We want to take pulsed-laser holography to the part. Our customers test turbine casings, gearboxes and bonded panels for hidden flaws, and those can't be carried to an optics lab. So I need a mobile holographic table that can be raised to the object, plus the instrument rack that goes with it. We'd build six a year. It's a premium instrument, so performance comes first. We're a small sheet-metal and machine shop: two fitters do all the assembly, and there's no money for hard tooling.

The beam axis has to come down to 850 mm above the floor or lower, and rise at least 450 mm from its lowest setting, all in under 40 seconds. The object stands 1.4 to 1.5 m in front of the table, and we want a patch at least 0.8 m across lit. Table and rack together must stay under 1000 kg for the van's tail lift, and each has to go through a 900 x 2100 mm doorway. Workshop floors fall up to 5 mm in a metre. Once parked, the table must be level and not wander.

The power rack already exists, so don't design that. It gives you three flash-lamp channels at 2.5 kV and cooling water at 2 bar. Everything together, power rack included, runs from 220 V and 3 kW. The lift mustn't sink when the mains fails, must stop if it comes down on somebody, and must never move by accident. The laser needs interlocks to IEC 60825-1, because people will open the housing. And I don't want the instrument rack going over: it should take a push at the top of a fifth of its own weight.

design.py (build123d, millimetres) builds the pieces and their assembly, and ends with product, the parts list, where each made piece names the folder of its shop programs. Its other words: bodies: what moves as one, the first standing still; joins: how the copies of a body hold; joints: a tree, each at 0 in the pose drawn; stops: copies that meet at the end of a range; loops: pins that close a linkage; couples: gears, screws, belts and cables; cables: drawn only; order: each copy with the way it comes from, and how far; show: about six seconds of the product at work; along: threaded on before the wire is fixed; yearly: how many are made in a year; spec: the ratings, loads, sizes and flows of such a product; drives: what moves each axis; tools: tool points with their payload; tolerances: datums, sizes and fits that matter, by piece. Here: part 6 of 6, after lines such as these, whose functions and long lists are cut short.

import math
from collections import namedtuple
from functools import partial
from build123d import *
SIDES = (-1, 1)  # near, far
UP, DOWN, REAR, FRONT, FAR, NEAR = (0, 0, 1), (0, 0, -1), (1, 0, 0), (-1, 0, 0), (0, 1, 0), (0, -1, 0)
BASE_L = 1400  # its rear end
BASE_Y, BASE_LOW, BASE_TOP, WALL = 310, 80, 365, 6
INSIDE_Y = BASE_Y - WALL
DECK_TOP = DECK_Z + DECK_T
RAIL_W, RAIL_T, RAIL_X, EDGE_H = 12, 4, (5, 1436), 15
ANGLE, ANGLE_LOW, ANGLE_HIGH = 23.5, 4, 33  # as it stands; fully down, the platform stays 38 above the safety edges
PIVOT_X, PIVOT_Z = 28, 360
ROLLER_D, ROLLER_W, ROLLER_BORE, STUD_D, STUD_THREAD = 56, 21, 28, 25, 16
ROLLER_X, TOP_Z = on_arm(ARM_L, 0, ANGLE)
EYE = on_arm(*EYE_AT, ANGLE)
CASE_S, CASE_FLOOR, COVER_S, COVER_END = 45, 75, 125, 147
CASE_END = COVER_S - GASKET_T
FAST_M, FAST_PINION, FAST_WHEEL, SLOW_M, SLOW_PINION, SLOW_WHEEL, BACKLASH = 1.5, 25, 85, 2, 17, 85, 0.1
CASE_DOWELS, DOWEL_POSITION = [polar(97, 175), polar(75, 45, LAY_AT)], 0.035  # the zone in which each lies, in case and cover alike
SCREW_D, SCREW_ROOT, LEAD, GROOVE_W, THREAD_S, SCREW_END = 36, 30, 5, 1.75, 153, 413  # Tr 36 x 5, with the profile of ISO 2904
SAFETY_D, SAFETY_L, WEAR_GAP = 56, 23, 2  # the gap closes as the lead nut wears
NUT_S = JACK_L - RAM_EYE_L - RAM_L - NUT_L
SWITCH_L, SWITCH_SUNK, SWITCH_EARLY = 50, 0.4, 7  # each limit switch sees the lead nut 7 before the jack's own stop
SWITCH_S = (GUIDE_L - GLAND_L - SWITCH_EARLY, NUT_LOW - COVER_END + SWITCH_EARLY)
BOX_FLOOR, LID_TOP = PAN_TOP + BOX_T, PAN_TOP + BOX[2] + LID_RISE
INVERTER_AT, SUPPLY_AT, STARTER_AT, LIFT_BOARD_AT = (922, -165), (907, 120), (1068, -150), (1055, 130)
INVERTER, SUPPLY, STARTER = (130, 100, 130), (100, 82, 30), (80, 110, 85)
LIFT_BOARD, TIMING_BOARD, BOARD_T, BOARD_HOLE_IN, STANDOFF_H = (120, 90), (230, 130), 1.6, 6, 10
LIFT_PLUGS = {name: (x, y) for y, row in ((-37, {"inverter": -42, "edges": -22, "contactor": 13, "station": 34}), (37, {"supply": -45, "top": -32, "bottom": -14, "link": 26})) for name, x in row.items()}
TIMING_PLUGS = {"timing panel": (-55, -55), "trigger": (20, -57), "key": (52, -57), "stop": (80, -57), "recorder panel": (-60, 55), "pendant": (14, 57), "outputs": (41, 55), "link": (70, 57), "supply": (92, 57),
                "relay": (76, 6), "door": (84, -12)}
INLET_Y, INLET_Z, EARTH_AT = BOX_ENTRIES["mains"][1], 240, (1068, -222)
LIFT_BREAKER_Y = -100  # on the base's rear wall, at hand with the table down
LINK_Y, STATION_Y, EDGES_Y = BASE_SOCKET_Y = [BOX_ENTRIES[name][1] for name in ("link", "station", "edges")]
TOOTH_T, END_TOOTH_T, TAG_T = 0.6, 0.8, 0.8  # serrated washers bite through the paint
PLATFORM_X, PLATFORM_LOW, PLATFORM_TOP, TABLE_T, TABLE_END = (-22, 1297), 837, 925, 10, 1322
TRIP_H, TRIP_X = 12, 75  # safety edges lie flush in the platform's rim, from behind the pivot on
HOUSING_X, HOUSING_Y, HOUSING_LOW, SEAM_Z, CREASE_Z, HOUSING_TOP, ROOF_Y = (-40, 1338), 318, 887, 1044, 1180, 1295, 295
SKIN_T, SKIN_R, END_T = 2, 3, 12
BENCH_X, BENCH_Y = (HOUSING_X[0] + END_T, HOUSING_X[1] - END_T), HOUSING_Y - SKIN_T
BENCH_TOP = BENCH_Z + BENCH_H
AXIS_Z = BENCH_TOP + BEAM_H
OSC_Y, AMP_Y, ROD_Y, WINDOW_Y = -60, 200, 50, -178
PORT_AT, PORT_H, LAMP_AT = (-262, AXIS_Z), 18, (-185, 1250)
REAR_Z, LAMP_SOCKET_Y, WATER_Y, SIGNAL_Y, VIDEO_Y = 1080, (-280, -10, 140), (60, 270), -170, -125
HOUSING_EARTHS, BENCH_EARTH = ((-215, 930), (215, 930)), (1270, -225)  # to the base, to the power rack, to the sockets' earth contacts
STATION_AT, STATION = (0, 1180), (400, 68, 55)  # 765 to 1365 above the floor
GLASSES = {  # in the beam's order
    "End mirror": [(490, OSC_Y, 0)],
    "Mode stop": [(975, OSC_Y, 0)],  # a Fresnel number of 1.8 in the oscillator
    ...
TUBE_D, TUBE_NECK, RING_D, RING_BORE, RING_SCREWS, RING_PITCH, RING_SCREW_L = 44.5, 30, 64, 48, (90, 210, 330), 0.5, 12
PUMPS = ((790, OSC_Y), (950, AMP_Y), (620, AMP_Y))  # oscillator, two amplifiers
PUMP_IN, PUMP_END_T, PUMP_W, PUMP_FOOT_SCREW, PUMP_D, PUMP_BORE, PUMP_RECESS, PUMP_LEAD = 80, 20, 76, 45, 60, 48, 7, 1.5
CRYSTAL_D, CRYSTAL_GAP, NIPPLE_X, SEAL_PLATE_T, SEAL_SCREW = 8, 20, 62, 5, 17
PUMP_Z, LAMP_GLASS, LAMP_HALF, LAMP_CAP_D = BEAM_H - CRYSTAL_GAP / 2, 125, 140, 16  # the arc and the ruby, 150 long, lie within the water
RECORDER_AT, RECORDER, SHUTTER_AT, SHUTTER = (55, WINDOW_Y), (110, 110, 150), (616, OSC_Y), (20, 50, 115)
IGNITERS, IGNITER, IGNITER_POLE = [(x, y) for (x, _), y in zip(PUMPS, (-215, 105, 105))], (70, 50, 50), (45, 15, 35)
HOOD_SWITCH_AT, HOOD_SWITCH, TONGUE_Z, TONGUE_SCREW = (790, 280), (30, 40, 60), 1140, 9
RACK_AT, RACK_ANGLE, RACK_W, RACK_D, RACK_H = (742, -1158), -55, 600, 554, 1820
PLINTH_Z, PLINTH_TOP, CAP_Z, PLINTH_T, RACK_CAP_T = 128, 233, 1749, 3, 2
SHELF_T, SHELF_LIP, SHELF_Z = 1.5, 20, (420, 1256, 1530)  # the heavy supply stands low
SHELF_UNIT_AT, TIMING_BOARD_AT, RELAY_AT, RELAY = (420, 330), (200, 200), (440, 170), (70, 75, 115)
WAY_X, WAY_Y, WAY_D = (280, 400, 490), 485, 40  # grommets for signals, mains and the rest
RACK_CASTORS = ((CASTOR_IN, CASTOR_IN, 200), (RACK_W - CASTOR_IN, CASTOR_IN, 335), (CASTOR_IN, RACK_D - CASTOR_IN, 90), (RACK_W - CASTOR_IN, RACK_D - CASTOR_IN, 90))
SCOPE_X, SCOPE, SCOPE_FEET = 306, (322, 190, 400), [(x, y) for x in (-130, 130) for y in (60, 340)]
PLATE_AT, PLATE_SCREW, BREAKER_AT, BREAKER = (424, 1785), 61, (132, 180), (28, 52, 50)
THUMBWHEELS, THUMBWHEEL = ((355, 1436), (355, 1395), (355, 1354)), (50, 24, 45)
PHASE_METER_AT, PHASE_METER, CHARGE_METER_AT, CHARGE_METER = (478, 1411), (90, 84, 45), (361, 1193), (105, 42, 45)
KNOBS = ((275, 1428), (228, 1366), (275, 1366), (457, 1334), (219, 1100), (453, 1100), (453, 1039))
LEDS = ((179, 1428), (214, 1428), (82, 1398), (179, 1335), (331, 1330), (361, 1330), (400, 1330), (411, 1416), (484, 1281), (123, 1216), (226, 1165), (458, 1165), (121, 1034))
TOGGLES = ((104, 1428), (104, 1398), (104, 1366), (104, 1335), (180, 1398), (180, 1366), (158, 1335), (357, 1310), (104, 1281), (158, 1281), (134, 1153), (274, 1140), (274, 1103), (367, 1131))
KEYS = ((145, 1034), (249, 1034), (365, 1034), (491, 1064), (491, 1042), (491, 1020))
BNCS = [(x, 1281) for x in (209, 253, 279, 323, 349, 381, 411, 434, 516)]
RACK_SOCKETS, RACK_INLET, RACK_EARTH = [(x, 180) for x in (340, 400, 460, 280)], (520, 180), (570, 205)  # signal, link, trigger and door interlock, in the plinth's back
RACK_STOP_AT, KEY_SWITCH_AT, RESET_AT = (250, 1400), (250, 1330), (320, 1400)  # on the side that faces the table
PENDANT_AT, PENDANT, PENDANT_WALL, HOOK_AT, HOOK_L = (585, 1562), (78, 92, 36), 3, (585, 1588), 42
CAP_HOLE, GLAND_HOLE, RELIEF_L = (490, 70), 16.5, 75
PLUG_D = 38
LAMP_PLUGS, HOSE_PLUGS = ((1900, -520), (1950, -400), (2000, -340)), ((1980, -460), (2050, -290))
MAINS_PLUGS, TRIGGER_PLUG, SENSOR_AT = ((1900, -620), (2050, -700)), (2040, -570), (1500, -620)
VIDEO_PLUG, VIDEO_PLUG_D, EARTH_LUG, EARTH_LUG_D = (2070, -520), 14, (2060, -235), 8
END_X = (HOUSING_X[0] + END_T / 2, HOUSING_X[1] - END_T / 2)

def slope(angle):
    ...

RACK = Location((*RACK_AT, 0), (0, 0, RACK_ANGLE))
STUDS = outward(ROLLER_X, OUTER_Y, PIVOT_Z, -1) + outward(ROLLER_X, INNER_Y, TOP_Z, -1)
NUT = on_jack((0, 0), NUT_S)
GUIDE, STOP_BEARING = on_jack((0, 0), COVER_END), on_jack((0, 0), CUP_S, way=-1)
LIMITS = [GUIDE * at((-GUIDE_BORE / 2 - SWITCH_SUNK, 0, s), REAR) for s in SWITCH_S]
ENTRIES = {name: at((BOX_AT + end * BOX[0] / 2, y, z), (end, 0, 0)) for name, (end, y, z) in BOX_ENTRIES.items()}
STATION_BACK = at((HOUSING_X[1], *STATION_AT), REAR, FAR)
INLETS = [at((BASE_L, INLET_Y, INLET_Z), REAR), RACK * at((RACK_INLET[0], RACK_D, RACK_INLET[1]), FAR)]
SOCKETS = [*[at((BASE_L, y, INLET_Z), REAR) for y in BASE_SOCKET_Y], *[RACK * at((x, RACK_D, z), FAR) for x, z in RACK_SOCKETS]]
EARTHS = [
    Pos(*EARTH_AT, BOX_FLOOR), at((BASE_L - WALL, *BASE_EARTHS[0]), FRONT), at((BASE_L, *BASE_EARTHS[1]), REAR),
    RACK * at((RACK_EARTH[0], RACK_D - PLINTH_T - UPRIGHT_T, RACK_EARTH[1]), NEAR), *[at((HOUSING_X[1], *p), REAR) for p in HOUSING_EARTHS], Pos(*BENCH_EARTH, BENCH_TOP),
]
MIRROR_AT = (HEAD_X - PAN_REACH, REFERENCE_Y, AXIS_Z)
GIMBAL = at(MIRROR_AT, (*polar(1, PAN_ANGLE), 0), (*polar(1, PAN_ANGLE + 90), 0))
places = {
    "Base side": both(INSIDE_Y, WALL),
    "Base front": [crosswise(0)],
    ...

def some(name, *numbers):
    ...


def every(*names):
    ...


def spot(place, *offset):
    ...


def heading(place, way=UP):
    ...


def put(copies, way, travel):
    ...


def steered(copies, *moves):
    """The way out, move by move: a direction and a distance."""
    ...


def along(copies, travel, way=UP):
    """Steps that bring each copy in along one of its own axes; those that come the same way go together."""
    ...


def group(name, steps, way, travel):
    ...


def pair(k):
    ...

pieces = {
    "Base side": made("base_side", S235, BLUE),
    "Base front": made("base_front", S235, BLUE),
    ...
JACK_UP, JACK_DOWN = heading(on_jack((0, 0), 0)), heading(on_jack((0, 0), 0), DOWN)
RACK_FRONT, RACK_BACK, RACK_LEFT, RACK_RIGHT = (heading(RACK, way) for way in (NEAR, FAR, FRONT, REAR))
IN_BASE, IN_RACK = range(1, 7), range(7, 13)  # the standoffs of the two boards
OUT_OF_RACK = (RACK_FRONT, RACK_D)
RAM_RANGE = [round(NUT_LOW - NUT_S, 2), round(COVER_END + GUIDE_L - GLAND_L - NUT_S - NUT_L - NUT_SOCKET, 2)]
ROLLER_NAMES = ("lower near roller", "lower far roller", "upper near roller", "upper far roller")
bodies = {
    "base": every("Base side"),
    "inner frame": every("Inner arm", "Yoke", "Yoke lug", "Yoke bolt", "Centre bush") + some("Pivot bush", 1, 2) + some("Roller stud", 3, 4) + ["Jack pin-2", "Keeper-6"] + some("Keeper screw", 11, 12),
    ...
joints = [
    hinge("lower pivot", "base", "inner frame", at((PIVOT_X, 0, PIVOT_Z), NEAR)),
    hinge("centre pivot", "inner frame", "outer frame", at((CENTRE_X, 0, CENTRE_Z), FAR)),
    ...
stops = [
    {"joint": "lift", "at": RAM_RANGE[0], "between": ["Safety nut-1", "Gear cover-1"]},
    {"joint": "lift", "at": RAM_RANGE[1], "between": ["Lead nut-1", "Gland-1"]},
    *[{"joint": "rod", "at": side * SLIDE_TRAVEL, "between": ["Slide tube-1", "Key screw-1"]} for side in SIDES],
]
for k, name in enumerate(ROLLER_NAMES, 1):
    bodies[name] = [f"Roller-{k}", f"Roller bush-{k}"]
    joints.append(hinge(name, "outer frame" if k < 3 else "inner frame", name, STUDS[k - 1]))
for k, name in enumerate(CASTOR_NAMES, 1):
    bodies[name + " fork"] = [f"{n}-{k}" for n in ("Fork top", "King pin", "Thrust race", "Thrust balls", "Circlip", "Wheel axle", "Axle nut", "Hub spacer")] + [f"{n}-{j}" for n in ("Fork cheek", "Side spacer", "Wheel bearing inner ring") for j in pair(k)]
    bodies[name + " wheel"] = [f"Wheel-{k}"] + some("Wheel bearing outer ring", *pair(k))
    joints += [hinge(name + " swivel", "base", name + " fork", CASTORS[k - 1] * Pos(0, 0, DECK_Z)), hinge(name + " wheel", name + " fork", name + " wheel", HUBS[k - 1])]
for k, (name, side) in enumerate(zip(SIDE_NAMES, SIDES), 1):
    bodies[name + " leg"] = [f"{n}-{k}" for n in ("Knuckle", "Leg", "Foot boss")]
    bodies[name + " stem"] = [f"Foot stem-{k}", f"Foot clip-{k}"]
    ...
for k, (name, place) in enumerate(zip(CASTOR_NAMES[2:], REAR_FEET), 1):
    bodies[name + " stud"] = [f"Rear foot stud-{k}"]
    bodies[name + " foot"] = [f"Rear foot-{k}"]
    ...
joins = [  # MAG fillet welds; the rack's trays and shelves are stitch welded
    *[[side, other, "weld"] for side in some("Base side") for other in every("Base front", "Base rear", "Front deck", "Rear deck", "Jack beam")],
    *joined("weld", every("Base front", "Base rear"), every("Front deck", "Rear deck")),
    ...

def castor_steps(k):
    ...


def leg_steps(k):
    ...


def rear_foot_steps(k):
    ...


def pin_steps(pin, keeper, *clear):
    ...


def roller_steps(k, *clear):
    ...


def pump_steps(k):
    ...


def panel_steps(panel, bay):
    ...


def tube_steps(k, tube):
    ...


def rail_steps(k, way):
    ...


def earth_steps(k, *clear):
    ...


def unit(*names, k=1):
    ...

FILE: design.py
jack_steps = [
    {"put": ["Gear case-1"]}, put(["Taper cup-1", *some("Case dowel", 1, 2)], JACK_UP, 80), *along(some("Oil plug"), 20),
    *group("tail eye", [{"put": ["Tail eye-1"]}, put(["Eye bush-1"], NEAR, 50)], JACK_DOWN, 20), put(some("Eye screw"), JACK_DOWN, 40),
    *group("lay shaft", [{"put": ["Lay shaft-1"]}, put(unit("Lay bearing inner ring", "Lay bearing outer ring"), JACK_DOWN, 20), *along(["Fast key-1"], 15)], JACK_UP, 80),
    *group("screw", [{"put": ["Lead screw-1"]}, *along(["Slow key-1"], 15), put(["Slow wheel-1"], JACK_DOWN, 50), put(["Taper cone-1"], JACK_DOWN, 25),
                     put(["Screw bearing inner ring-1"], JACK_UP, 310)], JACK_UP, 80),
    # The upper 6004 goes on warmed to 110 C, so that nothing is pressed through the balls of the lower one
    put(["Fast wheel-1"], JACK_UP, 60), put(["Lay spacer-1"], JACK_UP, 40), put(unit("Lay bearing inner ring", "Lay bearing outer ring", k=2), JACK_UP, 40),
    put(["Wave washer-1"], JACK_UP, 20), put(["Screw bearing outer ring-1"], JACK_UP, 310), put(["Bearing shim-1", "Case gasket-1"], JACK_UP, 310),
    *group("cover", [{"put": every("Motor", "Motor brake", "Motor cowl", "Motor shaft")}, put(["Motor pinion-1"], JACK_DOWN, 40), *along(["Pinion screw-1"], 15), put(["Motor seal-1"], JACK_DOWN, 50),
                     put(["Gear cover-1"], JACK_DOWN, 50), put(every("Shaft seal", "Copper ring"), JACK_DOWN, 45), put(some("Motor screw"), JACK_DOWN, 35)], JACK_UP, 320),
    put(some("Case screw") + some("Case dowel", 3, 4), JACK_UP, 45), put(some("Case bolt"), JACK_DOWN, 110), put(["Oil filler-1"], JACK_UP, 30),
    {"group": "ram", "steps": [{"put": ["Lead nut-1"]}, put(["Ram-1"], JACK_UP, 30), *along(some("Nut screw"), 20), put(some("Safety pin"), JACK_DOWN, 20), put(["Safety nut-1"], JACK_DOWN, 20)]},
    {**put(["@ram"], JACK_UP, round(SCREW_END - NUT_S + SAFETY_L + WEAR_GAP + 5)), "lead": LEAD, "at": spot(NUT)},
    *group("guide", [{"put": ["Guide tube-1"]}, put(["Guide flange-1"], JACK_DOWN, 20)], JACK_UP, 520), put(some("Flange screw"), JACK_UP, 35),
    put(["Gland-1"], JACK_UP, 240), *along(every("Gland screw", "Grease nipple"), 20), *along(some("Limit switch"), 20, DOWN), *along(some("Limit nut"), 50),
    *group("ram eye", [{"put": ["Ram eye-1"]}, put(["Eye bush-2"], NEAR, 50)], JACK_UP, 35), put(["Ram pin-1"], NEAR, 50),
]
scissor_steps = [
    {"put": ["Centre shaft-1"]},
    *[step for k, way in ((1, NEAR), (2, FAR)) for step in group(f"inner arm {k}", [{"put": [f"Inner arm-{k}"]}, *along([f"Pivot bush-{k}", f"Centre bush-{k}"], 30, DOWN)], way, 90)],
    *group("yoke", [{"put": ["Yoke-1"]}, put(some("Yoke lug"), slope(ANGLE + 225), 30)], slope(ANGLE + 90), 160), *along(some("Yoke bolt"), 55), *along(some("Centre spacer"), 60),
    *[step for k, way, back in ((1, NEAR, FAR), (2, FAR, NEAR)) for step in group(
        f"outer arm {k}", [{"put": [f"Outer arm-{k}"]}, put([f"Pivot bush-{k + 2}"], back, 30), put(some("Arm bolt", *pair(k)), way, 50)], way, 60)],
    *along(some("Centre cap"), 20), *along(every("Shaft screw", "Cap screw"), 40),
]
head_steps = [
    {"put": ["Gimbal-1"]}, *group("mirror", [{"put": ["Mirror cell-1"]}, *along(["Head mirror-1"], 15)], heading(GIMBAL), 30), *along(some("Tilt washer"), 10), *along(some("Tilt knob"), 30),
    put(["Head back-1"], REAR, 20),
    *[step for plate, pin, screws, way in (("Head roof-1", "Pan pin-1", "Roof screw", UP), ("Head sole-1", "Pan pin-2", "Sole screw", DOWN))
      for step in (*group(plate[:-2].lower(), [{"put": [plate]}, put([pin], way, 40)], way, 40), put(some(screws), way, 30))],
    *along(some("Pan lock"), 20), put(["Slide tube-1"], REAR, 20), *along(["Head screw-1"], 20),
]
rack_steps = [
    {"put": ["Plinth-1"]}, put(every("Left upright", "Right upright", "Back upright"), UP, 120), *[put([shelf], UP, 1450) for shelf in some("Shelf")], put(["Rack cap-1"], UP, 90),
    put(some("Rack crossbar"), DOWN, 20), put(["Rack rail-1"], RACK_LEFT, 20), put(["Rack rail-2"], RACK_RIGHT, 20),
    put(some("Rack post", 1, 3), RACK_FRONT, 20), put(some("Rack post", 2, 4), RACK_BACK, 20), *[step for k in range(3, 7) for step in rear_foot_steps(k)],
    *[put(unit(f"{castor} head", f"{castor} fork", f"{castor} wheel", k=k), DOWN, 40) for castor in ("Castor", "Rear castor") for k in (1, 2)],
    *[steered([nut], (UP, 140), (RACK_RIGHT if x < RACK_W / 2 else RACK_LEFT, 80), OUT_OF_RACK) for nut, (x, _, _) in zip(some("Castor nut"), RACK_CASTORS)],
    put(every("Breaker", "Name plate", "Pendant hook"), RACK_FRONT, 70), put(some("Plate screw"), RACK_FRONT, 15), put(["Mains inlet-2", *some("Socket", 4, 5, 6, 7)], RACK_BACK, 30), put(["Hook nut-1"], RACK_BACK, 60),
    put(some("Socket nut", 5, 6, 7, 8, 9), RACK_FRONT, 30), *earth_steps(4, (UP, 80), (RACK_LEFT, 80), OUT_OF_RACK), steered(some("Grommet"), (UP, 20), OUT_OF_RACK),
    steered(["Cord grip-1"], (DOWN, 120), (RACK_LEFT, 80), OUT_OF_RACK), put(["Cord grip nut-1"], UP, 15),
    put(every("Recorder supply", "Timing supply") + some("Standoff", *IN_RACK), RACK_FRONT, 450), steered(some("Shelf screw", 1, 2, 3, 4), (UP, 20), OUT_OF_RACK),
    put(["Safety relay-1"], RACK_FRONT, 450), steered(some("Shelf screw", 5, 6), (UP, 20), OUT_OF_RACK), steered(every("Shelf nut", "Short standoff screw"), (DOWN, 30), OUT_OF_RACK),
    steered(["Timing board-1"], (UP, 10), (RACK_FRONT, 320)), put(some("Board screw", *IN_RACK), UP, 15),
    put(every("Oscilloscope", "Scope screen", "Scope knob"), RACK_FRONT, 420), steered(some("Scope screw"), (DOWN, 30), OUT_OF_RACK),
    *[step for bay, panel in enumerate(every("Blank panel", "Recorder panel", "Timing panel", "Scope panel")) for step in panel_steps(panel, bay)],
    *group("stop side", [{"put": ["Stop side-1"]}, put(every("Stop button", "Key switch", "Reset button"), RACK_LEFT, 60), put(some("Button nut", 1, 2, 3), RACK_RIGHT, 50)], RACK_LEFT, 60),
    put(["Rack side-1"], RACK_RIGHT, 30), put(["Rack back-1"], RACK_BACK, 30), *along(every("Side screw", "Back screw"), 20),
    {"group": "pendant", "steps": [{"put": ["Pendant lid-1"]}, put(some("Toggle", 15, 16) + ["Key-7", "Start key-1"], RACK_BACK, 30), put(some("Toggle nut", 15, 16) + some("Key nut", 7, 8), RACK_FRONT, 30), put(some("Toggle cap"), RACK_FRONT, 20),
                                   *group("pendant case", [{"put": ["Pendant case-1"]}, put(["Bend relief-1"], UP, 20), steered(["Cord grip nut-2"], (DOWN, 12), (RACK_FRONT, 40))], RACK_BACK, 30),
                                   put(some("Lid screw"), RACK_FRONT, 20)]},
    {"put": ["@pendant"], "path": [[0, 0, 12], [30 * v for v in RACK_FRONT]]},
]
pan_steps = [
    {"put": ["Floor pan-1"]}, put(["Control box-1"], UP, 40), *along(some("Cord grip")[1:], 20), *along(some("Cord grip nut")[2:], 10),
    put(every("Inverter", "Lift supply", "Starter") + some("Standoff", *IN_BASE), UP, 170), *earth_steps(1, (UP, 150)),
    put(every("Unit screw", "Lift board"), UP, 170), put(some("Standoff screw"), DOWN, 15), put(some("Board screw", *IN_BASE), UP, 170), put(["Box lid-1"], UP, 30), *along(some("Box screw"), 15),
]
order = [
    {"put": ["Front deck-1"]}, put(["Base side-1"], NEAR, 30), put(["Base side-2"], FAR, 30), put(every("Rear deck", "Jack beam", "Base front"), UP, 260), put(["Base rear-1"], UP, 180),
    put(every("Pivot lug", "Pivot gusset", "Lower track"), UP, 180), put(some("Tail lug"), REAR, 40), put(some("Hinge gusset"), FRONT, 70), put(some("Hinge lug"), FRONT, 70), put(some("Foot post"), DOWN, 20),
    steered(some("King bush", 1, 2), (UP, 28), (REAR, 100), (UP, 250)), *[steered([f"King bush-{k}"], (UP, 30), (way, 100), (UP, 250)) for k, way in ((3, FAR), (4, NEAR))],
    *[step for k in range(1, 5) for step in castor_steps(k)], put(some("Circlip"), UP, 12),
    *leg_steps(1), *leg_steps(2), *rear_foot_steps(1), *rear_foot_steps(2),
    *group("floor pan", pan_steps, DOWN, 200), put(some("Pan shim"), DOWN, 40), *along(some("Pan screw"), 25),
    put(["Mains inlet-1", "Lift breaker-1", *some("Socket", 1, 2, 3), *some("Service chock")], REAR, 60), put(some("Chock screw"), REAR, 35), put(["Button nut-4", *some("Socket nut", 1, 2, 3, 4)], FRONT, 50), *earth_steps(2), *earth_steps(3),
    *group("jack", jack_steps, UP, 330), *pin_steps("Jack pin-1", 5, (NEAR, 90), (UP, 500)),
    *group("scissor", scissor_steps, UP, 450), *pin_steps("Pivot pin-1", 1), *pin_steps("Pivot pin-2", 2),
    *roller_steps(1, (UP, 700)), *roller_steps(2, (UP, 700)), *pin_steps("Jack pin-2", 6, (FRONT, 100), (UP, 400)),
    *group("platform", [{"put": ["Platform table-1"]}, put(every("Platform lug", "Upper track", "Platform front"), DOWN, 30), put(["Platform side-1"], NEAR, 20), put(["Platform side-2"], FAR, 20), put(some("Rubber mount"), UP, 40),
                        put([*every("Mount nut", "Side edge"), "End edge-1"], DOWN, 25)], UP, 120),
    *[step for k in (3, 4) for step in (*pin_steps(f"Pivot pin-{k}", k, (DOWN, 90), (FRONT, 200)), *roller_steps(k, (REAR, 250)))],
    *rail_steps(1, NEAR), *rail_steps(2, FAR),
    put(["Bench-1"], UP, 40), put(every("Mount screw", "Pump dowel"), UP, 95), *earth_steps(7),
    put(some("Lap strip"), UP, 30), put(some("Lap screw"), UP, 40), put(["Hood seal-1"], NEAR, 20), put(["Hood seal-2"], FAR, 20),
    *[step for k in range(1, 4) for step in pump_steps(k)],
    *group("optics", [{"put": some("Optic holder")}, *along(every(*GLASSES), 15), *along(some("Spring stack"), 10, DOWN), *along(some("Optic post"), 15, DOWN), *along(some("Aim screw"), 30)], UP, 140),
    *[step for k, tube in enumerate(("Alignment laser", "Pockels cell", "Camera"), 1) for step in tube_steps(k, tube)], put(some("Rod post"), UP, 140), put(some("Post screw"), UP, 35),
    put(every("Recorder", "Recorder film"), UP, 170), put(every("Hood switch", "Shutter", "Igniter"), UP, 170), put(some("Bench unit screw"), UP, 20),
    put(["Front plate-1"], FRONT, 30), put(["Rear plate-1"], REAR, 30), *along(some("End washer"), 10), *along(some("End screw"), 35), put(every("Housing socket", "Signal socket", "Video socket", "Water union"), REAR, 50),
    *earth_steps(5), *earth_steps(6), put(["End edge-2"], DOWN, 20),
    put(every("Lift station", "Lift button", "Station stop"), REAR, 50), put(some("Station screw"), REAR, 70),
    *group("shield", [{"put": ["Shield-1"]}, put(some("Grip", 1, 2), FRONT, 15), put(some("Grip screw"), REAR, 35)], FRONT, 30),
    *group("window", [{"put": ["Window ring-1"]}, put(["Window seal-1"], REAR, 15), put(["Window-1"], REAR, 15)], FRONT, 30), put(every("Shield screw", "Window screw", "Port cap", "Laser lamp"), FRONT, 45), put(["Spreader-1"], FRONT, 20),
    put(["Rod tube-1"], FRONT, 220), put(some("Tube screw"), UP, 20), put(["Rod collar-1"], FRONT, 300), put(["Rod sleeve-1"], FRONT, 60), *along(["Collar screw-1"], 15),
    *group("head", head_steps, FRONT, 290), *along(every("Key screw", "Rod clamp"), 20),
    put(["Skirt-1"], NEAR, 20), put(["Skirt-2"], FAR, 20), *along(some("Skirt washer"), 10), *along(every("Skirt screw", "Wing screw"), 20),
    *group("hood", [{"put": ["Hood-1"]}, *along(some("Grip", 3, 4), 15), *along(some("Roof grip screw"), 20), put(["Switch tongue-1"], NEAR, 20), *along(some("Tongue screw"), 20)], UP, 280),
    *along(some("Hood washer"), 10), *along(some("Hood screw"), 20),
    *group("rack", rack_steps, RACK_FRONT, 200), put(every("Lamp plug", "Hose plug", "Mains plug", "Trigger plug", "Video plug", "Earth lug", "Sensor"), UP, 50),
]


def cable(d, finish, body, out, into, *points):
    """It leaves its first point along out and meets its last along into; a name among the points changes the body that carries it."""
    way = []
    for point in points:
        if isinstance(point, str):
            body = point
        else:
            way.append((body, Vector(point)))
    spans = [b[1] - a[1] for a, b in zip(way, way[1:])]
    ways = [Vector(out), *[a * a.length + b * b.length for a, b in zip(spans, spans[1:])], Vector(into)]
    return {"d": d, "finish": finish, "through": [[name, [round(v, 1) for v in p], [round(v, 3) for v in w.normalized()]] for (name, p), w in zip(way, ways)]}


def rack_cable(d, finish, out, into, *points):
    return cable(d, finish, "base", heading(RACK, out), heading(RACK, into), *[spot(RACK, *p) for p in points])


def terminal(centre, size, floor, offset):
    """A place on a unit's terminal strip."""
    return centre[0] + offset, centre[1] + size[1] / 2 + 12, floor + 15


def header(centre, floor, offset):
    """A plug's place on a board."""
    return centre[0] + offset[0], centre[1] + offset[1], floor + STANDOFF_H + BOARD_T


def entry(name):
    """Through a gland of the control box, from outside."""
    return [spot(ENTRIES[name], 0, 0, z) for z in (45, 23, -8, -25)]


def to_lift_board(plug, out, *points, body="base"):
    x, y, z = header(LIFT_BOARD_AT, BOX_FLOOR, LIFT_PLUGS[plug])
    return cable(5, GREY_WIRE, body, out, DOWN, *points, (x, y, z + 45), (x, y, z))


def to_timing_board(plug, d, finish, out, *points):
    x, y, z = header(TIMING_BOARD_AT, SHELF_Z[1], TIMING_PLUGS[plug])
    return rack_cable(d, finish, out, DOWN, *points, (x, y, z + 12 * d), (x, y, z))


def riser(way, dx, dy, *shelves):
    """Up through one grommet of each of these shelves."""
    return [(WAY_X[way] + dx, WAY_Y + dy, SHELF_Z[k] + z) for k in shelves for z in (-25, 0, 25)]


def panel_lead(x, z, back, d):
    """All the cores of one control, in one sleeve: the timing panel's run straight to the board, the recorder panel's through a grommet."""
    route = [(x, back + 25, z), ((x + TIMING_BOARD_AT[0]) / 2, 110, max(z, SHELF_Z[1] + 60))] if z > SHELF_Z[1] else [(x, back + 25, z), (250, 300, 1190), *riser(0, -8, 0, 1), (250, WAY_Y - 40, 1330)]
    return to_timing_board("timing panel" if z > SHELF_Z[1] else "recorder panel", d, GREY_WIRE, FAR, (x, back, z), *route)


def lamp_lead(pump, igniter, side):
    """From one pole of an igniter to the cap at that end of its lamp."""
    pole = Vector(*igniter, BENCH_TOP) + Vector(side * IGNITER_POLE[0], *IGNITER_POLE[1:])
    cap = pump[0] + side * (LAMP_HALF - 5), pump[1] - LAMP_CAP_D / 2, BENCH_TOP + PUMP_Z - CRYSTAL_GAP / 2
    return cable(5, RED_WIRE, "platform", (side, 0, 0), FAR, pole, pole + Vector(side * 68, 18, 18), cap)


def lamp_feed(igniter, socket, *points):
    """Both cores from a socket to its igniter; the points' heights are taken from the bench."""
    return cable(8, RED_WIRE, "platform", FRONT, FRONT, (SOCKET_X, socket, REAR_Z), *[(x, y, BENCH_TOP + z) for x, y, z in points], (igniter[0] + IGNITER[0] / 2, igniter[1] - 10, BENCH_TOP + 22))


def earth_wire(y, lane):
    """From a socket's earth contact, along the rear plate, to the bench's earth screw."""
    way = math.copysign(1, BENCH_EARTH[1] - y)
    turns = sorted({y + way * 30, BENCH_EARTH[1] - way * 25}, key=lambda turn: way * turn)
    return cable(4, EARTH_WIRE, "platform", DOWN, FRONT, (SOCKET_X + 4, y, REAR_Z - 10), *[(SOCKET_X + 6, turn, BENCH_TOP + 4 + 4 * lane) for turn in turns], TAGS[6] + Vector(5, 0, 2))


def pilot_lead(a, b):
    """From one socket's pilots to the next socket."""
    return cable(3, GREY_WIRE, "platform", UP, DOWN, (SOCKET_X + 4, a, REAR_Z + 10), (SOCKET_X + 4, (a + b) / 2, REAR_Z + 45), (SOCKET_X + 4, b, REAR_Z + 10))


def trip_leads(side):
    """From the front edge over the pivot to a side edge, and from that to the rear edge."""
    low, rim = PLATFORM_LOW + TRIP_H / 2, side * (INSIDE_Y - 5)
    return [cable(3, BLACK_WIRE, "platform", REAR, (0, side, 0), (PLATFORM_X[0] + WALL, rim, low), (-2, rim, TOP_Z + 10), (PIVOT_X, rim, TOP_Z + 35), (TRIP_X, rim, TOP_Z + 15), (TRIP_X + 30, side * INSIDE_Y, low)),
            cable(3, BLACK_WIRE, "platform", REAR, REAR, (PLATFORM_X[1] - 2, side * (INSIDE_Y + WALL / 2), low), (END_X[1] - WALL / 2, rim, HOUSING_LOW - TRIP_H / 2))]


def igniter_plug(k, side, dx=0):
    return IGNITERS[k][0] + dx, IGNITERS[k][1] + side * IGNITER[1] / 2, BENCH_TOP + 15


def nipple(k, side):
    return PUMPS[k][0] + side * NIPPLE_X, PUMPS[k][1], BENCH_TOP + PUMP_Z + PUMP_D / 2 + 26


def hose(start, into, *points):
    rise = Vector(points[0]) - Vector(start)
    return cable(12, CLEAR_HOSE, "platform", UP, into, start, Vector(start) + Vector(rise.X, rise.Y).normalized() * 55 + Vector(0, 0, 55), *points)


def bench_lead(k, out, *points):
    lane = SIGNAL_Y - 10 + 4 * k
    return cable(4, GREY_WIRE, "platform", out, REAR, *points, *[(x, lane, BENCH_TOP + 5) for x in (740, 1220) if x > points[-1][0]], (SOCKET_X, SIGNAL_Y - 7 + 2 * k, REAR_Z))


def hanging(d, finish, y, plug, *points):
    """From the back of the housing in a loop to the floor."""
    return cable(d, finish, "platform", REAR, REAR, (HOUSING_X[1] + 30, y, REAR_Z), "base", *points, (*plug, PLUG_D / 2))


BLACK_WIRE, GREY_WIRE, WHITE_WIRE, RED_WIRE, EARTH_WIRE, CLEAR_HOSE = "black rubber", "grey plastic", "white plastic", "red plastic", "green plastic", "#c8ccd8 plastic"
SOCKET_X, UNION_X, LOOM_Z = HOUSING_X[1] - 26, BENCH_X[1] - 24, DECK_TOP + 30
PILOTS = sorted((*LAMP_SOCKET_Y, SIGNAL_Y))
SWITCH_TAILS = [spot(p, 0, 0, -SWITCH_L) for p in LIMITS]
SCOPE_BNC = [(SCOPE_X + u, -17, SHELF_Z[2] + 22) for u in (-142, 128)]
PENDANT_WAY = (-4, PENDANT[1] / 2 - 9, PENDANT[1] / 2 + RELIEF_L)
RACK_LINKS = [spot(p, 0, 0, 26) for p in SOCKETS[3:] + INLETS[1:]]

RACK_TAGS = [(x, RACK_D - 20, z) for x, z in (*RACK_SOCKETS, RACK_INLET)]
TAGS = [Vector(spot(p, 0, 0, TOOTH_T + TAG_T / 2)) for p in EARTHS]
starter, inverter, lift_supply = (partial(terminal, centre, size, BOX_FLOOR) for centre, size in ((STARTER_AT, STARTER), (INVERTER_AT, INVERTER), (SUPPLY_AT, SUPPLY)))
timing_supply, recorder_supply = (partial(terminal, SHELF_UNIT_AT, SUPPLY, z) for z in (SHELF_Z[1], SHELF_Z[0]))
safety_relay = partial(terminal, RELAY_AT, RELAY, SHELF_Z[1])

# Each cable holds all the cores of its circuit, out and back, and is drawn as one line
# 220 V, 10 A: mains plug, base inlet, breaker on the base's rear wall, contactor, inverter; from the inverter 3 x 220 V, 3.4 A and earth to the lift motor, 4 x 1.5 mm2, and from its brake relay 220 V, 0.2 A to the brake.
#   Switching the breaker off and on also resets the inverter and the lift board's self-resetting fuse.
# Earth: the housing has its own from the power rack that feeds it, by a bolted bond of 10 mm2 and a core of 4 mm2 in each lamp cable, whose contact mates first; the signal cable's earth core joins it to the instrument rack.
#   Also from the base inlet to the base, on to the control box and by a strap to the housing, whose plates, skins and bench meet through serrated washers; from the rack's inlet to its frame.
# 24 V, 2 A: lift supply, fed between breaker and contactor; lift board. Both stop buttons, the station's and the rack's, lie in the contactor's coil, so either cuts the drive and drops the brake.
#   With enable held in the other hand, up and down each pull a relay through the limit switch at that end, down also through the platform's four safety edges and the base's two;
#   the relays close the inverter's forward and reverse inputs. The rack's link locks both out during a shot.
# 2.5 kV pulses and cooling water: from the power rack through three lamp cables and two hoses. Each lamp is struck by its own series igniter, so only the two 30 kV leads to its caps carry the 20 kV pulse.
# 220 V, 6 A: mains plug, rack socket, breaker; oscilloscope, recorder supply and timing supply.
# 24 V, 2 A: timing supply, timing board with its 5 V; panel controls, pendant, safety relay, and 3.6 mA for the pick-up through its BNC lead.
#   The laser's interlock, IEC 60825-1: both channels of the safety relay pass the key switch, both stop buttons, the hood switch and the door socket, whose plug is bridged where the room has no door contact;
#   one also passes the lamp cables' pilots, which the power rack bridges. The relay closes only on a press of the reset button. Two of its contacts switch both poles of the igniters, the warning lamp
#   and the reset button's lamp; the third, through the trigger cable, lets the power rack charge, which dumps its banks when it opens. That cable brings back their voltage for the charge meter.
#   The key feeds the shutter: at run from the relay, and at align directly, with both channels open, so that only the helium-neon beam runs while the hood is off.
# 24 V, 3 A: recorder supply, signal cable; recorder, camera, alignment laser and Pockels cell. That cable also carries the triggers of lamps, Pockels cell and recorder, and the interlock.
# Video, 1 V on 75 ohms: camera, video socket, and a coaxial cable to the monitor or tape recorder.
cables = [
    cable(9, WHITE_WIRE, "base", REAR, REAR, (BASE_L + 26, INLET_Y, INLET_Z), (1520, -230, 150), (1600, -420, 8), (1740, -600, 8), (*MAINS_PLUGS[0], PLUG_D / 2)),
    cable(8, BLACK_WIRE, "base", FRONT, REAR, (BASE_L - 20, INLET_Y, INLET_Z), (1345, INLET_Y, INLET_Z), (1315, -138, INLET_Z + 5), (BASE_L - 45, LIFT_BREAKER_Y, INLET_Z + 5)),
    cable(8, BLACK_WIRE, "base", FRONT, NEAR, (BASE_L - 45, LIFT_BREAKER_Y, INLET_Z - 5), (1260, -135, LOOM_Z), *entry("mains"), (1085, -110, 200), (1092, -45, 160), (1092, -45, 120), starter(24)),
    cable(3, EARTH_WIRE, "base", FRONT, REAR, (BASE_L - 20, INLET_Y - 6, INLET_Z), (1355, -192, INLET_Z), TAGS[1] + Vector(-1, 5, 0)),
    cable(5, EARTH_WIRE, "base", FRONT, FRONT, TAGS[1] + Vector(-2, 0, -5), (1270, -215, LOOM_Z), *entry("earth"), (1090, EARTH_AT[1], 170), (1105, EARTH_AT[1], 115), TAGS[0] + Vector(5, 0, 2)),
    cable(4, EARTH_WIRE, "platform", REAR, FRONT, TAGS[4] + Vector(1, 0, -5), "base", (1420, -215, 760), (1520, -215, 450), (1490, -215, 200), (1440, -215, 270), TAGS[2] + Vector(1, 0, -5)),
    cable(3, EARTH_WIRE, "base", RACK_FRONT, RACK_BACK, spot(RACK, RACK_INLET[0] + 6, *RACK_TAGS[-1][1:]), spot(RACK, 545, 510, 190), TAGS[3] + Vector(RACK_FRONT) + Vector(0, 0, -5)),
    cable(3, EARTH_WIRE, "base", RACK_FRONT, RACK_BACK, spot(RACK, RACK_TAGS[0][0] + 6, *RACK_TAGS[0][1:]), spot(RACK, 400, 500, 155), spot(RACK, 540, 495, 160), TAGS[3] + Vector(RACK_FRONT) + Vector(0, 0, -5)),
    cable(7, EARTH_WIRE, "platform", REAR, REAR, TAGS[5] + Vector(3, 0, -5), "base", (1440, 215, 740), (1550, 200, 380), (1700, 150, 40), (1920, -170, 5), (*EARTH_LUG, EARTH_LUG_D / 2)),
    *[earth_wire(y, lane) for y, lane in zip((*LAMP_SOCKET_Y, SIGNAL_Y), (0, 1, 0, 2))],
    *[pilot_lead(a, b) for a, b in zip(PILOTS, PILOTS[1:])],
    cable(8, BLACK_WIRE, "base", FAR, NEAR, starter(-24), (985, -35, 100), inverter(24)),
    cable(6, BLACK_WIRE, "base", FAR, NEAR, starter(-8), (990, 30, 100), (982, 180, 100), (958, 212, 100), lift_supply(24)),
    cable(9, BLACK_WIRE, "base", FAR, NEAR, inverter(-24), (900, -10, 115), *entry("motor")[::-1], (745, 90, 115), (740, 260, 130), "jack", spot(places["Motor"][0], 52, 97, -102.4)),
    to_lift_board("supply", FAR, lift_supply(-20), (900, 215, 125), (975, 200, 160)),
    to_lift_board("contactor", FAR, starter(8), (1070, 0, 130)),
    to_lift_board("inverter", FAR, inverter(0), (960, 20, 140)),
    *[to_lift_board(plug, FRONT, (BASE_L - 20, y, INLET_Z), (1270, y, LOOM_Z), *entry(plug)) for plug, y in zip(("link", "station", "edges"), BASE_SOCKET_Y)],
    *[to_lift_board(plug, NEAR, tail, spot(GUIDE, -135, -20, s), spot(GUIDE, -135 - gap, -60, -40), "base", (600, -135 - gap, 115), *entry(plug), (950, 50 + gap, 165), body="jack")
      for plug, tail, s, gap in zip(("top", "bottom"), SWITCH_TAILS, (SWITCH_S[0] - 60, 10), (12, 0))],
    *[cable(4, BLACK_WIRE, "base", REAR, FRONT, (RAIL_X[1], side * BASE_Y, BASE_TOP + RAIL_T + EDGE_H / 2), (1462, side * 270, 350), (1470, EDGES_Y + side * 70, 265), (BASE_L + 26, EDGES_Y + side * 3, INLET_Z)) for side in SIDES],
    *[lead for side in SIDES for lead in trip_leads(side)],
    cable(4, BLACK_WIRE, "platform", REAR, UP, (END_X[1] + WALL / 2, -65, HOUSING_LOW - TRIP_H / 2), (1355, -65, 910), (1350, -65, 1040), spot(STATION_BACK, -65, -STATION[1] / 2, STATION[2] / 2)),
    cable(8, GREY_WIRE, "platform", DOWN, FRONT, spot(STATION_BACK, 185, -STATION[1] / 2, STATION[2] / 2), (1385, 195, 1000), "base", (1470, 190, 700), (1570, 150, 330), (1530, 80, 150), (1465, STATION_Y, 225), (BASE_L + 26, STATION_Y, INLET_Z)),
    *[lamp_lead(pump, igniter, side) for pump, igniter in zip(PUMPS, IGNITERS) for side in SIDES],
    lamp_feed(IGNITERS[0], LAMP_SOCKET_Y[0], (1230, -285, 8), (1130, -232, 8), (900, -225, 8)),
    lamp_feed(IGNITERS[1], LAMP_SOCKET_Y[2], (1220, 120, 8), (1060, 105, 8)),
    lamp_feed(IGNITERS[2], LAMP_SOCKET_Y[1], (1220, 0, 24), (1090, -11, 24), (1010, -11, 24), (880, 25, 8), (730, 80, 8)),
    hose(nipple(0, 1), REAR, (1100, WATER_Y[0], 1205), (UNION_X, WATER_Y[0], REAR_Z)),
    hose(nipple(0, -1), DOWN, Vector(nipple(2, -1)) + Vector(30, -46, 55), nipple(2, -1)),
    hose(nipple(2, 1), DOWN, Vector(nipple(1, -1)) + Vector(-55, 0, 55), nipple(1, -1)),
    hose(nipple(1, 1), REAR, (1170, WATER_Y[1] + 10, 1150), (UNION_X, WATER_Y[1], REAR_Z)),
    cable(4, GREY_WIRE, "platform", REAR, REAR, (HOOD_SWITCH_AT[0] + HOOD_SWITCH[0] / 2, HOOD_SWITCH_AT[1], BENCH_TOP + 18), *[(*p, BENCH_TOP + 4) for p in ((900, 290), (1260, 290), (1310, 240), (1310, -80), (1270, -150))], (SOCKET_X, SIGNAL_Y + 8, REAR_Z)),
    cable(4, GREY_WIRE, "platform", NEAR, FAR, igniter_plug(2, -1), (680, 55, BENCH_TOP + 14), (880, 55, BENCH_TOP + 4), igniter_plug(1, -1, -15)),
    bench_lead(0, FAR, igniter_plug(0, 1), (830, -176, BENCH_TOP + 8)),
    bench_lead(1, REAR, (RECORDER_AT[0] + RECORDER[0] / 2, WINDOW_Y - 45, BENCH_TOP + 20), (200, -240, BENCH_TOP + 6), (320, -240, BENCH_TOP + 4), (450, -182, BENCH_TOP + 4)),
    bench_lead(2, REAR, (HOUSING_X[0] + 35, *LAMP_AT), (220, -200, 1235), (370, -195, 1165), (425, -188, 1085), (520, -174, BENCH_TOP + 9)),
    bench_lead(3, REAR, (330, WINDOW_Y, AXIS_Z), (440, WINDOW_Y, 1070)),
    cable(5, BLACK_WIRE, "platform", REAR, REAR, (330, WINDOW_Y + 12, AXIS_Z), (440, -160, 1075), (740, -144, BENCH_TOP + 9), (1220, -144, BENCH_TOP + 9), (SOCKET_X, VIDEO_Y, REAR_Z)),
    bench_lead(4, NEAR, (400, OSC_Y - TUBE_D / 2, AXIS_Z), (430, -140, 1080)),
    bench_lead(5, NEAR, (552, OSC_Y - TUBE_D / 2, AXIS_Z), (560, -140, 1080)),
    bench_lead(6, NEAR, (SHUTTER_AT[0], OSC_Y - SHUTTER[1] / 2, BENCH_TOP + 20), (640, -135, BENCH_TOP + 8)),
    bench_lead(7, NEAR, igniter_plug(1, -1, 15), (935, 30, BENCH_TOP + 5), (920, -40, BENCH_TOP + 4), (930, -120, BENCH_TOP + 4), (1000, -152, BENCH_TOP + 4)),
    hanging(16, BLACK_WIRE, LAMP_SOCKET_Y[0], LAMP_PLUGS[0], (1460, -280, 880), (1540, -280, 530), (1560, -330, 200), (1720, -500, 10)),
    hanging(16, BLACK_WIRE, LAMP_SOCKET_Y[1], LAMP_PLUGS[1], (1600, -10, 850), (1770, -10, 480), (1800, -130, 130), (1810, -330, 10)),
    hanging(16, BLACK_WIRE, LAMP_SOCKET_Y[2], LAMP_PLUGS[2], (1560, 60, 780), (1510, 110, 430), (1620, 60, 60), (1830, -260, 10)),
    hanging(12, CLEAR_HOSE, WATER_Y[0], HOSE_PLUGS[0], (1500, 60, 640), (1610, 30, 430), (1740, -60, 200), (1800, -400, 8)),
    hanging(12, BLACK_WIRE, WATER_Y[1], HOSE_PLUGS[1], (1640, 170, 770), (1600, 210, 420), (1730, 120, 50), (1900, -220, 8)),
    cable(6, BLACK_WIRE, "platform", REAR, REAR, (HOUSING_X[1] + 16, VIDEO_Y, REAR_Z), "base", (1480, -125, 820), (1560, -125, 380), (1680, -230, 60), (1850, -470, 6), (1990, -495, 4), (*VIDEO_PLUG, VIDEO_PLUG_D / 2)),
    cable(10, GREY_WIRE, "platform", REAR, RACK_FRONT, (HOUSING_X[1] + 26, SIGNAL_Y, REAR_Z), "base", (1450, -170, 830), (1500, -170, 360), (1600, -260, 60), (1660, -700, 24), (1560, -990, 60), RACK_LINKS[0]),
    cable(8, GREY_WIRE, "base", REAR, RACK_FRONT, (BASE_L + 26, LINK_Y, INLET_Z), (1560, 20, 120), (1680, -330, 36), (1720, -800, 6), (1600, -1050, 60), RACK_LINKS[1]),
    cable(12, WHITE_WIRE, "base", RACK_BACK, REAR, RACK_LINKS[-1], (1650, -1200, 60), (1780, -1125, 6), (1900, -1080, 6), (1960, -960, 6), (2060, -1020, 6), (2160, -950, 6), (2140, -830, 6), (1960, -810, 6), (1950, -715, 10),
          (*MAINS_PLUGS[1], PLUG_D / 2)),
    cable(6, GREY_WIRE, "base", RACK_BACK, REAR, RACK_LINKS[2], (1640, -1140, 70), (1770, -960, 4), (1830, -620, 20), (1960, -575, 6), (*TRIGGER_PLUG, 13.5)),
    rack_cable(8, BLACK_WIRE, NEAR, NEAR, RACK_TAGS[-1], (340, 300, 140), (BREAKER_AT[0], BREAKER[2], BREAKER_AT[1] - 10)),
    *[rack_cable(6, BLACK_WIRE, FAR, NEAR, (BREAKER_AT[0] + dx, BREAKER[2], BREAKER_AT[1] + 10), (WAY_X[1] + dx, 380, 300), *riser(1, dx, 0, *range(k)), (WAY_X[1] + dx, WAY_Y - 40, end[2] + 45), end)
      for k, (dx, end) in enumerate(((0, recorder_supply(-20)), (7, timing_supply(-20)), (-7, (360, SCOPE[2] - 4, SHELF_Z[2] + 60))), 1)],
    rack_cable(6, GREY_WIRE, NEAR, NEAR, RACK_TAGS[0], (420, WAY_Y - 20, 300), *riser(2, 0, 0, 0), (470, WAY_Y - 40, SHELF_Z[0] + 60), recorder_supply(20)),
    to_timing_board("supply", 4, RED_WIRE, FAR, timing_supply(20), (410, 420, 1300), (300, 350, 1330)),
    *[to_timing_board(plug, 5, GREY_WIRE, NEAR, tag, (WAY_X[0] + 20, WAY_Y + dy, 320), *riser(0, 7, dy, 0, 1), (WAY_X[0] + dy, 420, 1350)) for plug, tag, dy in zip(("outputs", "link", "trigger", "door"), RACK_TAGS, (-9, -3, 3, 9))],
    *[to_timing_board(plug, 4, GREY_WIRE, REAR, (PLINTH_T - SKIN_T + 45, *p), (120, p[0] - 30, p[1] + 10)) for plug, p in (("stop", RACK_STOP_AT), ("key", KEY_SWITCH_AT))],
    to_timing_board("relay", 6, GREY_WIRE, FAR, safety_relay(-20), (400, 255, 1295), (330, 235, 1365)),
    rack_cable(4, GREY_WIRE, REAR, NEAR, (PLINTH_T - SKIN_T + 45, *RESET_AT), (340, 310, 1400), (455, 270, 1320), safety_relay(20)),
    to_timing_board("pendant", 9, WHITE_WIRE, UP, *[(PENDANT_AT[0], -HOOK_L - PENDANT[2] / 2, PENDANT_AT[1] + up) for up in PENDANT_WAY], (578, -52, 1790), (535, 10, 1850), (*CAP_HOLE, RACK_H + 8), (*CAP_HOLE, RACK_H - 35),
                    (500, 250, 1690), *riser(2, 0, 0, 2)[::-1], (460, 440, 1440)),
    *[panel_lead(x, z, back, d) for points, back, d in ((KNOBS, 22, 2), (BNCS, 14, 2), (LEDS, 18, 2), (TOGGLES, 18, 2), (KEYS, 19, 2), ((*THUMBWHEELS, PHASE_METER_AT, CHARGE_METER_AT), THUMBWHEEL[2], 4)) for x, z in points],
    rack_cable(4, GREY_WIRE, NEAR, FAR, SCOPE_BNC[0], (140, -52, 1520), (20, -56, 1330), (-22, -56, 1220), (5, -56, 1148), (105, -56, 1126), (235, -52, 1165), (335, -48, 1255), (BNCS[4][0], -16, BNCS[4][1])),
    rack_cable(4, GREY_WIRE, NEAR, FAR, SCOPE_BNC[1], (465, -52, 1522), (565, -58, 1360), (592, -58, 1200), (572, -62, 1120), (560, -66, 1230), (495, -55, 1298), (410, -48, 1302), (BNCS[5][0], -16, BNCS[5][1])),
    cable(4, GREY_WIRE, "base", RACK_FRONT, DOWN, *[spot(RACK, *p) for p in ((BNCS[0][0], -16, BNCS[0][1]), (180, -46, 1252), (80, -50, 1125), (10, -48, 1010), (-25, 60, 880), (-15, 380, 300))], (1400, -690, 70), (*SENSOR_AT, 32)),
]

product = {
    "name": "Mobile holographic table on a scissor lift, with its instrument rack",
    "yearly": 6,
    "pieces": pieces,
    "bodies": bodies,
    "joins": joins,
    "joints": joints,
    "stops": stops,
    "loops": [
        {"between": ["ram", "inner frame"], "at": [EYE[0], 0, EYE[1]], "axis": list(FAR)},
        {"between": ["base", ROLLER_NAMES[0]], "type": "slot", "at": spot(STUDS[0], 0, 0, ROLLER_W / 2), "axis": list(FAR), "along": list(REAR)},
        {"between": ["platform", ROLLER_NAMES[2]], "type": "slot", "at": spot(STUDS[2], 0, 0, ROLLER_W / 2), "axis": list(FAR), "along": list(REAR)},
    ],
    "couples": [
        {"follows": "screw", "drive": "lift", "ratio": -360 / LEAD, "between": ["Lead screw-1", "Lead nut-1"]},
        {"follows": "lay shaft", "drive": "screw", "ratio": -SLOW_WHEEL / SLOW_PINION, "between": ["Lay shaft-1", "Slow wheel-1"]},
        {"follows": "motor", "drive": "lay shaft", "ratio": -FAST_WHEEL / FAST_PINION, "between": ["Motor pinion-1", "Fast wheel-1"]},
    ],
    # 5.1 N m x 17 x 0.94 on a screw that takes 2.9 N m a kN; the folded scissor asks 19.3 kN at most. The lead angle of 2.7 degrees locks only above a friction of 0.046, so the motor's brake holds the table.
    # Without power, a ratchet with a jointed socket reaches the motor's hexagon through the rear gap and winds against the brake: 12 N m, and 0.8 turns for each mm of lift from the bottom.
    # The lower stop pulls the screw against the 32008, which bears 70 kN at rest.
    "drives": [{"joint": "lift", "by": ["Motor-1", "Motor shaft-1"], "rated": 28000, "peak": 42000, "speed": 6.9, "brake": True}],
    "tools": [{"on": "Head mirror-1", "at": list(MIRROR_AT), "payload_kg": 0.1}],
    "tolerances": {name: {"features": [{"at": [*p, z], "position": DOWEL_POSITION} for p in CASE_DOWELS]} for name, z in (("Gear case", CASE_END - 5), ("Gear cover", COVER_S + 5))},
    "cables": cables,
    "order": order,
    "show": [
        {"move": {"lift": RAM_RANGE[0] + SWITCH_EARLY}, "seconds": 2},
        {"move": {"lift": RAM_RANGE[1] - SWITCH_EARLY}, "seconds": 2.5},
        {"move": {"rod": 90}, "seconds": 0.8},
        {"move": {"head pan": 12, "mirror tilt": 10}, "seconds": 0.6},
        {"move": {"lift": 0, "rod": 0, "head pan": 0, "mirror tilt": 0}, "seconds": 1.2},
    ],
    "spec": {
        "grams": 886000,  # the table's 780 kg and the rack's 106
        "volts": 220,
        "watts": 3000,  # of the whole system: lift and instrument rack take 1300, the power rack the rest
        "loads": [{"joint": "lift", "newtons": 19300}, {"in": "Pump tube-1", "bar": 2}],
        "flows": [{"of": "water", "bar": 2, "in": spot(places["Hose nipple"][2 * k], 0, 0, 24), "out": spot(places["Hose nipple"][2 * k + 1], 0, 0, 24), "bore": 5} for k in range(len(PUMPS))],
    },
}
